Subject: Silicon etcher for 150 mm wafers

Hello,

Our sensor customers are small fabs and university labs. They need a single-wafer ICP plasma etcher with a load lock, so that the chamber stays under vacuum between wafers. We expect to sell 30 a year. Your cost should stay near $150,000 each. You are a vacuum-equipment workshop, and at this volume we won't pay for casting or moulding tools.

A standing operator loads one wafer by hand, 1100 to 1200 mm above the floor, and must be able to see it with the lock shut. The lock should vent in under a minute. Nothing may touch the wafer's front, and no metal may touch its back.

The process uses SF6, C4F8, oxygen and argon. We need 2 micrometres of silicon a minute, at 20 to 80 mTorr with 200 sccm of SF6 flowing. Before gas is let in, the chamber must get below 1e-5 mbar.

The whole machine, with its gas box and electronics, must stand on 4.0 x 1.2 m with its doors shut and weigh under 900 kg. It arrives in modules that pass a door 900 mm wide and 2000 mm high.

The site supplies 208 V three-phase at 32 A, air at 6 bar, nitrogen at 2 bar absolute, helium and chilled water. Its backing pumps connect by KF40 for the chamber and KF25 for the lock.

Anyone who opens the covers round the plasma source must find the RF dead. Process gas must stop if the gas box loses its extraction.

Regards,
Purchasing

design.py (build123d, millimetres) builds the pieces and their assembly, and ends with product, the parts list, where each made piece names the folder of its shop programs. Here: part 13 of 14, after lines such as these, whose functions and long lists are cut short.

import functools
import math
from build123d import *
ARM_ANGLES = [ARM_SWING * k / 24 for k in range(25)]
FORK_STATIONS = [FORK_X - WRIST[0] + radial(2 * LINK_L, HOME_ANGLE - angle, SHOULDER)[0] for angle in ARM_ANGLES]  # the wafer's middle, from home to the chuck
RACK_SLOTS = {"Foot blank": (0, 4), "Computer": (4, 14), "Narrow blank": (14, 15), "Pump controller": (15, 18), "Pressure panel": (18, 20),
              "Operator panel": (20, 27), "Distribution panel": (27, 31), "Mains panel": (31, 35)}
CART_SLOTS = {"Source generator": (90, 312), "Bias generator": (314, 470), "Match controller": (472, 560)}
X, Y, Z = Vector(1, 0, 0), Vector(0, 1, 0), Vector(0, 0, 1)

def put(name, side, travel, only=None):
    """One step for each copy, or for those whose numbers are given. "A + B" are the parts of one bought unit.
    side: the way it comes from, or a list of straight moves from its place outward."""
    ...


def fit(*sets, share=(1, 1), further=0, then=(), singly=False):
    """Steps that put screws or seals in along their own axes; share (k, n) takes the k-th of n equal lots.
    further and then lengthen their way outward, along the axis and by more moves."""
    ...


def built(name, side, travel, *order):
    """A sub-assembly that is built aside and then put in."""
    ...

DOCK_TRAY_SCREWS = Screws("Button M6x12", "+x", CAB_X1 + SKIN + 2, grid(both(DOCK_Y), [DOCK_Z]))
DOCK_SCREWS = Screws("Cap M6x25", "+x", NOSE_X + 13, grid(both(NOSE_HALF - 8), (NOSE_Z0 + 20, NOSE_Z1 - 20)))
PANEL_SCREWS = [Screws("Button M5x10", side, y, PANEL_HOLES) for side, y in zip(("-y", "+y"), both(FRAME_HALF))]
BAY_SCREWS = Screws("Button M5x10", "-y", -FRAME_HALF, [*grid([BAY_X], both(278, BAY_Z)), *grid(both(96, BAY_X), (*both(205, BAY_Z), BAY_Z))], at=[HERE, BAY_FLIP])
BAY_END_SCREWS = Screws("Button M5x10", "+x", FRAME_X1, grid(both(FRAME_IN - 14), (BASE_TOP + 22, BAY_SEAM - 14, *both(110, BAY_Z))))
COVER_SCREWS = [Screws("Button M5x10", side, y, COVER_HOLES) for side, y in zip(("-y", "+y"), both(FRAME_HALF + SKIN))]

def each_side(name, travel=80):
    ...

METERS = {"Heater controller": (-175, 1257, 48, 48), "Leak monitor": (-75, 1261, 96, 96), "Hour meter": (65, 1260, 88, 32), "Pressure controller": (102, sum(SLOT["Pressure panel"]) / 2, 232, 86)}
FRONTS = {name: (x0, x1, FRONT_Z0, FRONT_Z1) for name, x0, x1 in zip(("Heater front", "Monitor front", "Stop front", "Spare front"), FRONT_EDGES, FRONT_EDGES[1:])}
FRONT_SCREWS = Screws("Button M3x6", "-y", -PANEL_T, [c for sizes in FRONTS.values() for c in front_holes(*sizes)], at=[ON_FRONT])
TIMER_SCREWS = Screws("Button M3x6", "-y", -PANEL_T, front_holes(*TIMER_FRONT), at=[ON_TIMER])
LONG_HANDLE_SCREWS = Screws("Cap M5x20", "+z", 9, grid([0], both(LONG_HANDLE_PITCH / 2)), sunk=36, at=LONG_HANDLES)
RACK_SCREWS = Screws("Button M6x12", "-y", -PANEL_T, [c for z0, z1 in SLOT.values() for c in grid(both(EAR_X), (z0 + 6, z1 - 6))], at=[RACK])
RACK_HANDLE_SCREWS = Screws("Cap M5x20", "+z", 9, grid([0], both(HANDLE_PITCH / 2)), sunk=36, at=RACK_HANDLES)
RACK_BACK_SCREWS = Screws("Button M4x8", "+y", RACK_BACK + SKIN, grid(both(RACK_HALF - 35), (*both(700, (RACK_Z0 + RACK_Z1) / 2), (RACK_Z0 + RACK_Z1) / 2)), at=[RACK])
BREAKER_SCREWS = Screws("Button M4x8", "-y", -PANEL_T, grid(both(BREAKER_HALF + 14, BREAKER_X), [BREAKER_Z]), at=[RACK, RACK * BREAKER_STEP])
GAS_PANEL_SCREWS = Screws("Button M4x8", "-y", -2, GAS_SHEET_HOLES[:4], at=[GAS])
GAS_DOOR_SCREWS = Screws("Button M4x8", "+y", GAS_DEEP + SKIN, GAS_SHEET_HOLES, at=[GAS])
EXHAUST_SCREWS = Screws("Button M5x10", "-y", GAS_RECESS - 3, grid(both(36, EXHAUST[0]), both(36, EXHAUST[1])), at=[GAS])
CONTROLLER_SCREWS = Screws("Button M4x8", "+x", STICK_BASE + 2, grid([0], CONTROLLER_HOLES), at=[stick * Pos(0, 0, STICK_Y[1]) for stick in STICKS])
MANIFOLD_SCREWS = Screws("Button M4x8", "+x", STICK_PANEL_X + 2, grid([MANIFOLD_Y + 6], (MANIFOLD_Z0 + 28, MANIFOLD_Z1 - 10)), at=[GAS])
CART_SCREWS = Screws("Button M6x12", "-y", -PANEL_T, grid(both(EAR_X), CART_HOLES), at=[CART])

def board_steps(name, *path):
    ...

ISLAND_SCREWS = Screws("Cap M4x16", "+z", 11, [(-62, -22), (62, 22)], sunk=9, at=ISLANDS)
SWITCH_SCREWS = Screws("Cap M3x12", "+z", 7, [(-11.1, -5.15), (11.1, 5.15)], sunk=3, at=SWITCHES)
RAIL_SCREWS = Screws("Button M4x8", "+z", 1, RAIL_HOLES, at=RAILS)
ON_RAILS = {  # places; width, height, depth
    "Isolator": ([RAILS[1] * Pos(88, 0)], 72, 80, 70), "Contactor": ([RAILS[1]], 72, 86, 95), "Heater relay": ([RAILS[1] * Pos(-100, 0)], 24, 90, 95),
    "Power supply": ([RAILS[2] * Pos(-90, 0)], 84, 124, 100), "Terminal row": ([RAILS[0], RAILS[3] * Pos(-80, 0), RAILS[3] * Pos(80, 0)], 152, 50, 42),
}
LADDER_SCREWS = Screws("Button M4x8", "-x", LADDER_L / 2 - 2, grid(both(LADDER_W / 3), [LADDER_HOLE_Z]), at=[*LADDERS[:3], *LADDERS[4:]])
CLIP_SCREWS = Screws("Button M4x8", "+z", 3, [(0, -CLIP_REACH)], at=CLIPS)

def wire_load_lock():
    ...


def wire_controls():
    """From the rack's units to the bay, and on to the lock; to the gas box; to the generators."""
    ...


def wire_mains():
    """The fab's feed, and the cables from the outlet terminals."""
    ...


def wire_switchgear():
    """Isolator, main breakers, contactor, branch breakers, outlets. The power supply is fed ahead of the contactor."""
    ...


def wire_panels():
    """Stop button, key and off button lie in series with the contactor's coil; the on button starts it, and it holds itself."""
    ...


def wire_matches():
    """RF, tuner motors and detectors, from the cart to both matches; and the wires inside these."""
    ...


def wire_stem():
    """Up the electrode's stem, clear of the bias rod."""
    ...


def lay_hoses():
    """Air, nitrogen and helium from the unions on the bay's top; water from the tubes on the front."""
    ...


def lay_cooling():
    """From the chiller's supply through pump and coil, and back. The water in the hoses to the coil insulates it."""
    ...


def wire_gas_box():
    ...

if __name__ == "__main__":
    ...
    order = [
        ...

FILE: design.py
        *fit(DOCK_SCREWS, share=(1, 2), then=[-120 * Y], singly=True), *fit(DOCK_SCREWS, share=(2, 2), then=[120 * Y], singly=True), *fit(DOCK_TRAY_SCREWS, then=[100 * Z]),
        *each_side("Strut barrel + Strut rod"), *put("Shoulder screw", "-y", 60, [3, 5]), *put("Shoulder screw", "+y", 60, [4, 6]),
        # Control rack
        *put("Rack cap", "+z", 100, [1]), *put("Rack side", "+z", 100), *put("Rack upright", "+z", 1700), *put("Rack gear plate", "+z", 800), *put("Lacing bar", "+x", 30, [3, 4, 5]),
        *put("Rack cap", "+z", 100, [2]), *put("Rack outrigger", "-z", 50),
        *put("Foot pad", "-z", 50, range(9, 13)), *put("Castor", "-z", 50, range(13, 17)), *[step for name in RACK_SLOTS for step in put(name, "-y", 450)], *fit(RACK_SCREWS),
        *[step for name in FRONTS for step in put(name, "-y", 50)], *fit(FRONT_SCREWS), *put("Timer front", "-y", 50), *fit(TIMER_SCREWS),
        *put("Long handle", "-y", 80), *fit(LONG_HANDLE_SCREWS),
        *[step for name in (*METERS, "Lamp button", "Rocker", "Stop button", "Key switch") for step in put(name, "-y", 300)],
        *put("Breaker bank", "+y", 750), *put("Breaker carrier", "+y", 750), *put("Handle", "-y", 80, range(4, 10)), *fit(BREAKER_SCREWS, RACK_HANDLE_SCREWS),
        *put("Handle nut", [20 * Y, 15 * X], 0), *put("Top-hat rail", "+x", 150, [2, 3, 4]),
        *[step for k in (2, 3, 4) for step in fit(RAIL_SCREWS, share=(k, 4), further=150)], *put("Earth stud", "+x", 150, [4]),
        *[step for name in ON_RAILS for step in put(name, "+x", 150, [2, 3] if name == "Terminal row" else None)],
        # Gas box
        *put("Gas box side", "-y", 600), *put("Gas box shelf", "-y", 600), *put("Gas box bar", "-z", 1300),
        *put("Stick panel", "+y", 400), *put("Gas gear plate", "-y", 200), *put("Gas bulkhead", "-y", 100),
        *each_side("Gas box frame"), *each_side("Gas box head"), *put("Gas box leg", "-z", 50),
        *put("Exhaust spigot", "-y", 100), *fit(EXHAUST_SCREWS),
        *put("Grommet", [60 * Z, 60 * X], 0, range(3, 7)), *put("Gland", "-y", 100), *put("Blind plug", "-y", 100), *put("Inlet tube", "-y", 200),
        *put("Blanking rod", "-y", 100), *put("Earth stud", "-y", 100, [8]), *put("Exhaust switch", "+y", 500),
        *board_steps("Gas board", 30 * Y, 40 * X), *put("Pilot island", "+y", 400, [2]), *fit(ISLAND_SCREWS, share=(2, 2)), *put("Earth stud", "+y", 20, [3]),
        *put("Cover switch", "+y", 40, [4]), *fit(SWITCH_SCREWS, share=(4, 6)), *[step for name in ("Gas filter", "Flow controller", "Gas valve", "Purge restrictor") for step in put(name, "+y", 500)],
        *built("manifold", "+y", 500, *put("Gas manifold", "+y", 50), *put("Manifold purge tube", "-x", 20), *put("Manifold gland", "-y", 20)),
        *fit(CONTROLLER_SCREWS, MANIFOLD_SCREWS, then=[400 * Y]), *put("Gas drop", "-z", 700),
        *put("Connector panel", "-y", 50), *put("Signal socket", "-y", 50), *put("Round socket", "-y", 50), *fit(GAS_PANEL_SCREWS),
        # Generator cart
        *put("Cart post", "+z", 100), *put("Cart rail", "-z", 100, [1, 2, 3]), *put("Cart rail", "+z", 100, [4]), *put("Cart bearer", "-z", 50), *put("Castor", "-z", 50, range(17, 21)),
        *put("Earth stud", "-z", 20, [5]), *[step for name in CART_SLOTS for step in put(name, "-y", 550)], *fit(CART_SCREWS),
        # Lines between the modules; then the harnesses are laid, and the last covers shut
        *put("Gas top line", "+y", 20), *put("Gas union", "-z", 20),
        *put("Gas floor line", [-15 * Z, 600 * Y], 0),
        *built("ladders", "+y", 800, *put("Cable ladder", "+z", 50), *fit(LADDER_SCREWS), *put("Earth stud", "-y", 20, [6])),
        *put("Tube clip", "-y", 20, [1, 2]), *put("Tube clip", "+x", 20, [3, 4]), *fit(CLIP_SCREWS), *put("RF plug", "+x", 70, [1]), *put("RF plug", "+x", 20, [2]), *put("RF plug", "+y", 20, [3, 4]),
        *put("Rear panel", "+y", 100), *fit(PANEL_SCREWS[1]), *put("Heater cover mirrored", "+y", 120), *fit(COVER_SCREWS[1]), *each_side("Bay panel"), *fit(BAY_SCREWS, BAY_END_SCREWS),
        *put("Rack back", "+y", 50), *fit(RACK_BACK_SCREWS), *put("Isolator handle", "+y", 50), *put("Gas box back", "+y", 50), *fit(GAS_DOOR_SCREWS),
    ]

    for lay in (wire_stem, wire_matches, wire_load_lock, wire_gas_box, wire_switchgear, wire_panels, wire_mains, wire_controls, lay_hoses, lay_cooling):
        lay()

    carried = [{"move": {"arm": angle, "wafer": round(abs(x), 2)}, "seconds": 0.025, "steady": True} for angle, x in zip(ARM_ANGLES, FORK_STATIONS)]

    # Electrics
    # Supplies, all in the control rack
    #   208 V three-phase, 32 A, from the fab on 4 x 6: isolator, main breakers, contactor, branch breakers, outlet terminals
    #   208 V from the outlet terminals: source generator 10 A on 3 x 2.5; bias generator 3.5 A, pump controller 4 A, heaters 5 A,
    #     computer 1.5 A, pressure controller 0.4 A, match controller 0.3 A, each on 3 x 1.5
    #   24 V 10 A and +-15 V 2 A from the power supply to the bay and gas boards on 4 x 1.5, and on to the lock board on 4 x 0.75
    #   The stop button, key switch or off button drops the contactor, which cuts the outlets and the boards' 24 V: the air-worked valves fall shut,
    #   and both gates and the electrode stay where they are. The isolator is worked and padlocked from behind the rack.
    #   The computer talks to the boards, controllers and generators on screened pairs; each module has an earth stud and bond.
    #   The interlock loop of generators and pressure controller is wired straight through the computer's sockets to the bay board's relay.
    # Load                                      Drive or input                       Cable
    #   arm motor, 24 V 2 A                       stepper driver, lock board           4 x 0.34 screened
    #   lock pump and vent valves; slit pilot     24 V outputs, lock board             2 x 0.25, 3 x 0.25; 3 x 0.25
    #   lock gauge, lid, arm home; slit reeds     inputs, lock board                   3 x 0.14; 2 x 0.14
    #   pilots: bypass, foreline                  24 V outputs, bay board              9 x 0.14; air in PU 6 x 4
    #   pilots: lift, pins                        bay board, through the panel switches  in the same cable
    #   pilot of the gas inlet valve              bay board, through its relay         in the same cable
    #   purge valve, chamber vent                 24 V outputs, bay board              2 x 0.25 each
    #   purge and helium controllers              bay board                            5 x 0.25 screened each
    #   lift and pin reeds                        inputs, bay board                    2 x 0.14 each
    #   both frame panels, both bay panels        the bay board's relay, in series     0.25 wires; open, it cuts RF and gas and stops the throttle
    #   chuck and coil water                      in the same series                   2 x 0.25 each
    #   match lid, shield sheets, thermostat      in the same series                   2 x 0.25 to the match's rear socket
    #   chamber gauge; its vacuum contact         bay board; in the same series        5 x 0.14 screened
    #   Penning and foreline gauges, endpoint     analogue inputs, bay board           3 x 0.14 screened each
    #   chuck poles, +-1.5 kV                     chuck supply, through the panel switches  2 x 0.25 for 3 kV
    #   throttle motor, 24 V 2 A; its home        pressure controller                  4 x 0.34 screened; 3 x 0.14
    #   process gauge                             pressure controller                  5 x 0.25 screened
    #   turbopump, 600 W                          pump controller                      its own cable
    #   wall heaters, 2 x 400 W; bay socket       heater relay and controller          3 x 0.75 silicone each
    #   wall probe                                heater controller                    3 x 0.25 screened
    #   four tuner motors, 24 V 6 W               match controller                     6 x 0.25 screened each
    #   detectors, match fan                      match controller                     6 x 0.14 and 4 x 0.14 screened
    #   coil, 1000 W; chuck, 300 W                generators through the matches       RG-393 and RG-400 to the N jacks
    #   four flow controllers                     gas board                            5 x 0.25 screened each
    #   pilots of five gas valves                 gas board, through the gas loop      6 x 0.25; air in PU 6 x 4
    #   gas box cover and exhaust switches        the gas loop, after the bay's relay  2 x 0.25 each
    product = {
        "name": "Single-wafer ICP plasma etcher with load lock",
        "yearly": 30,
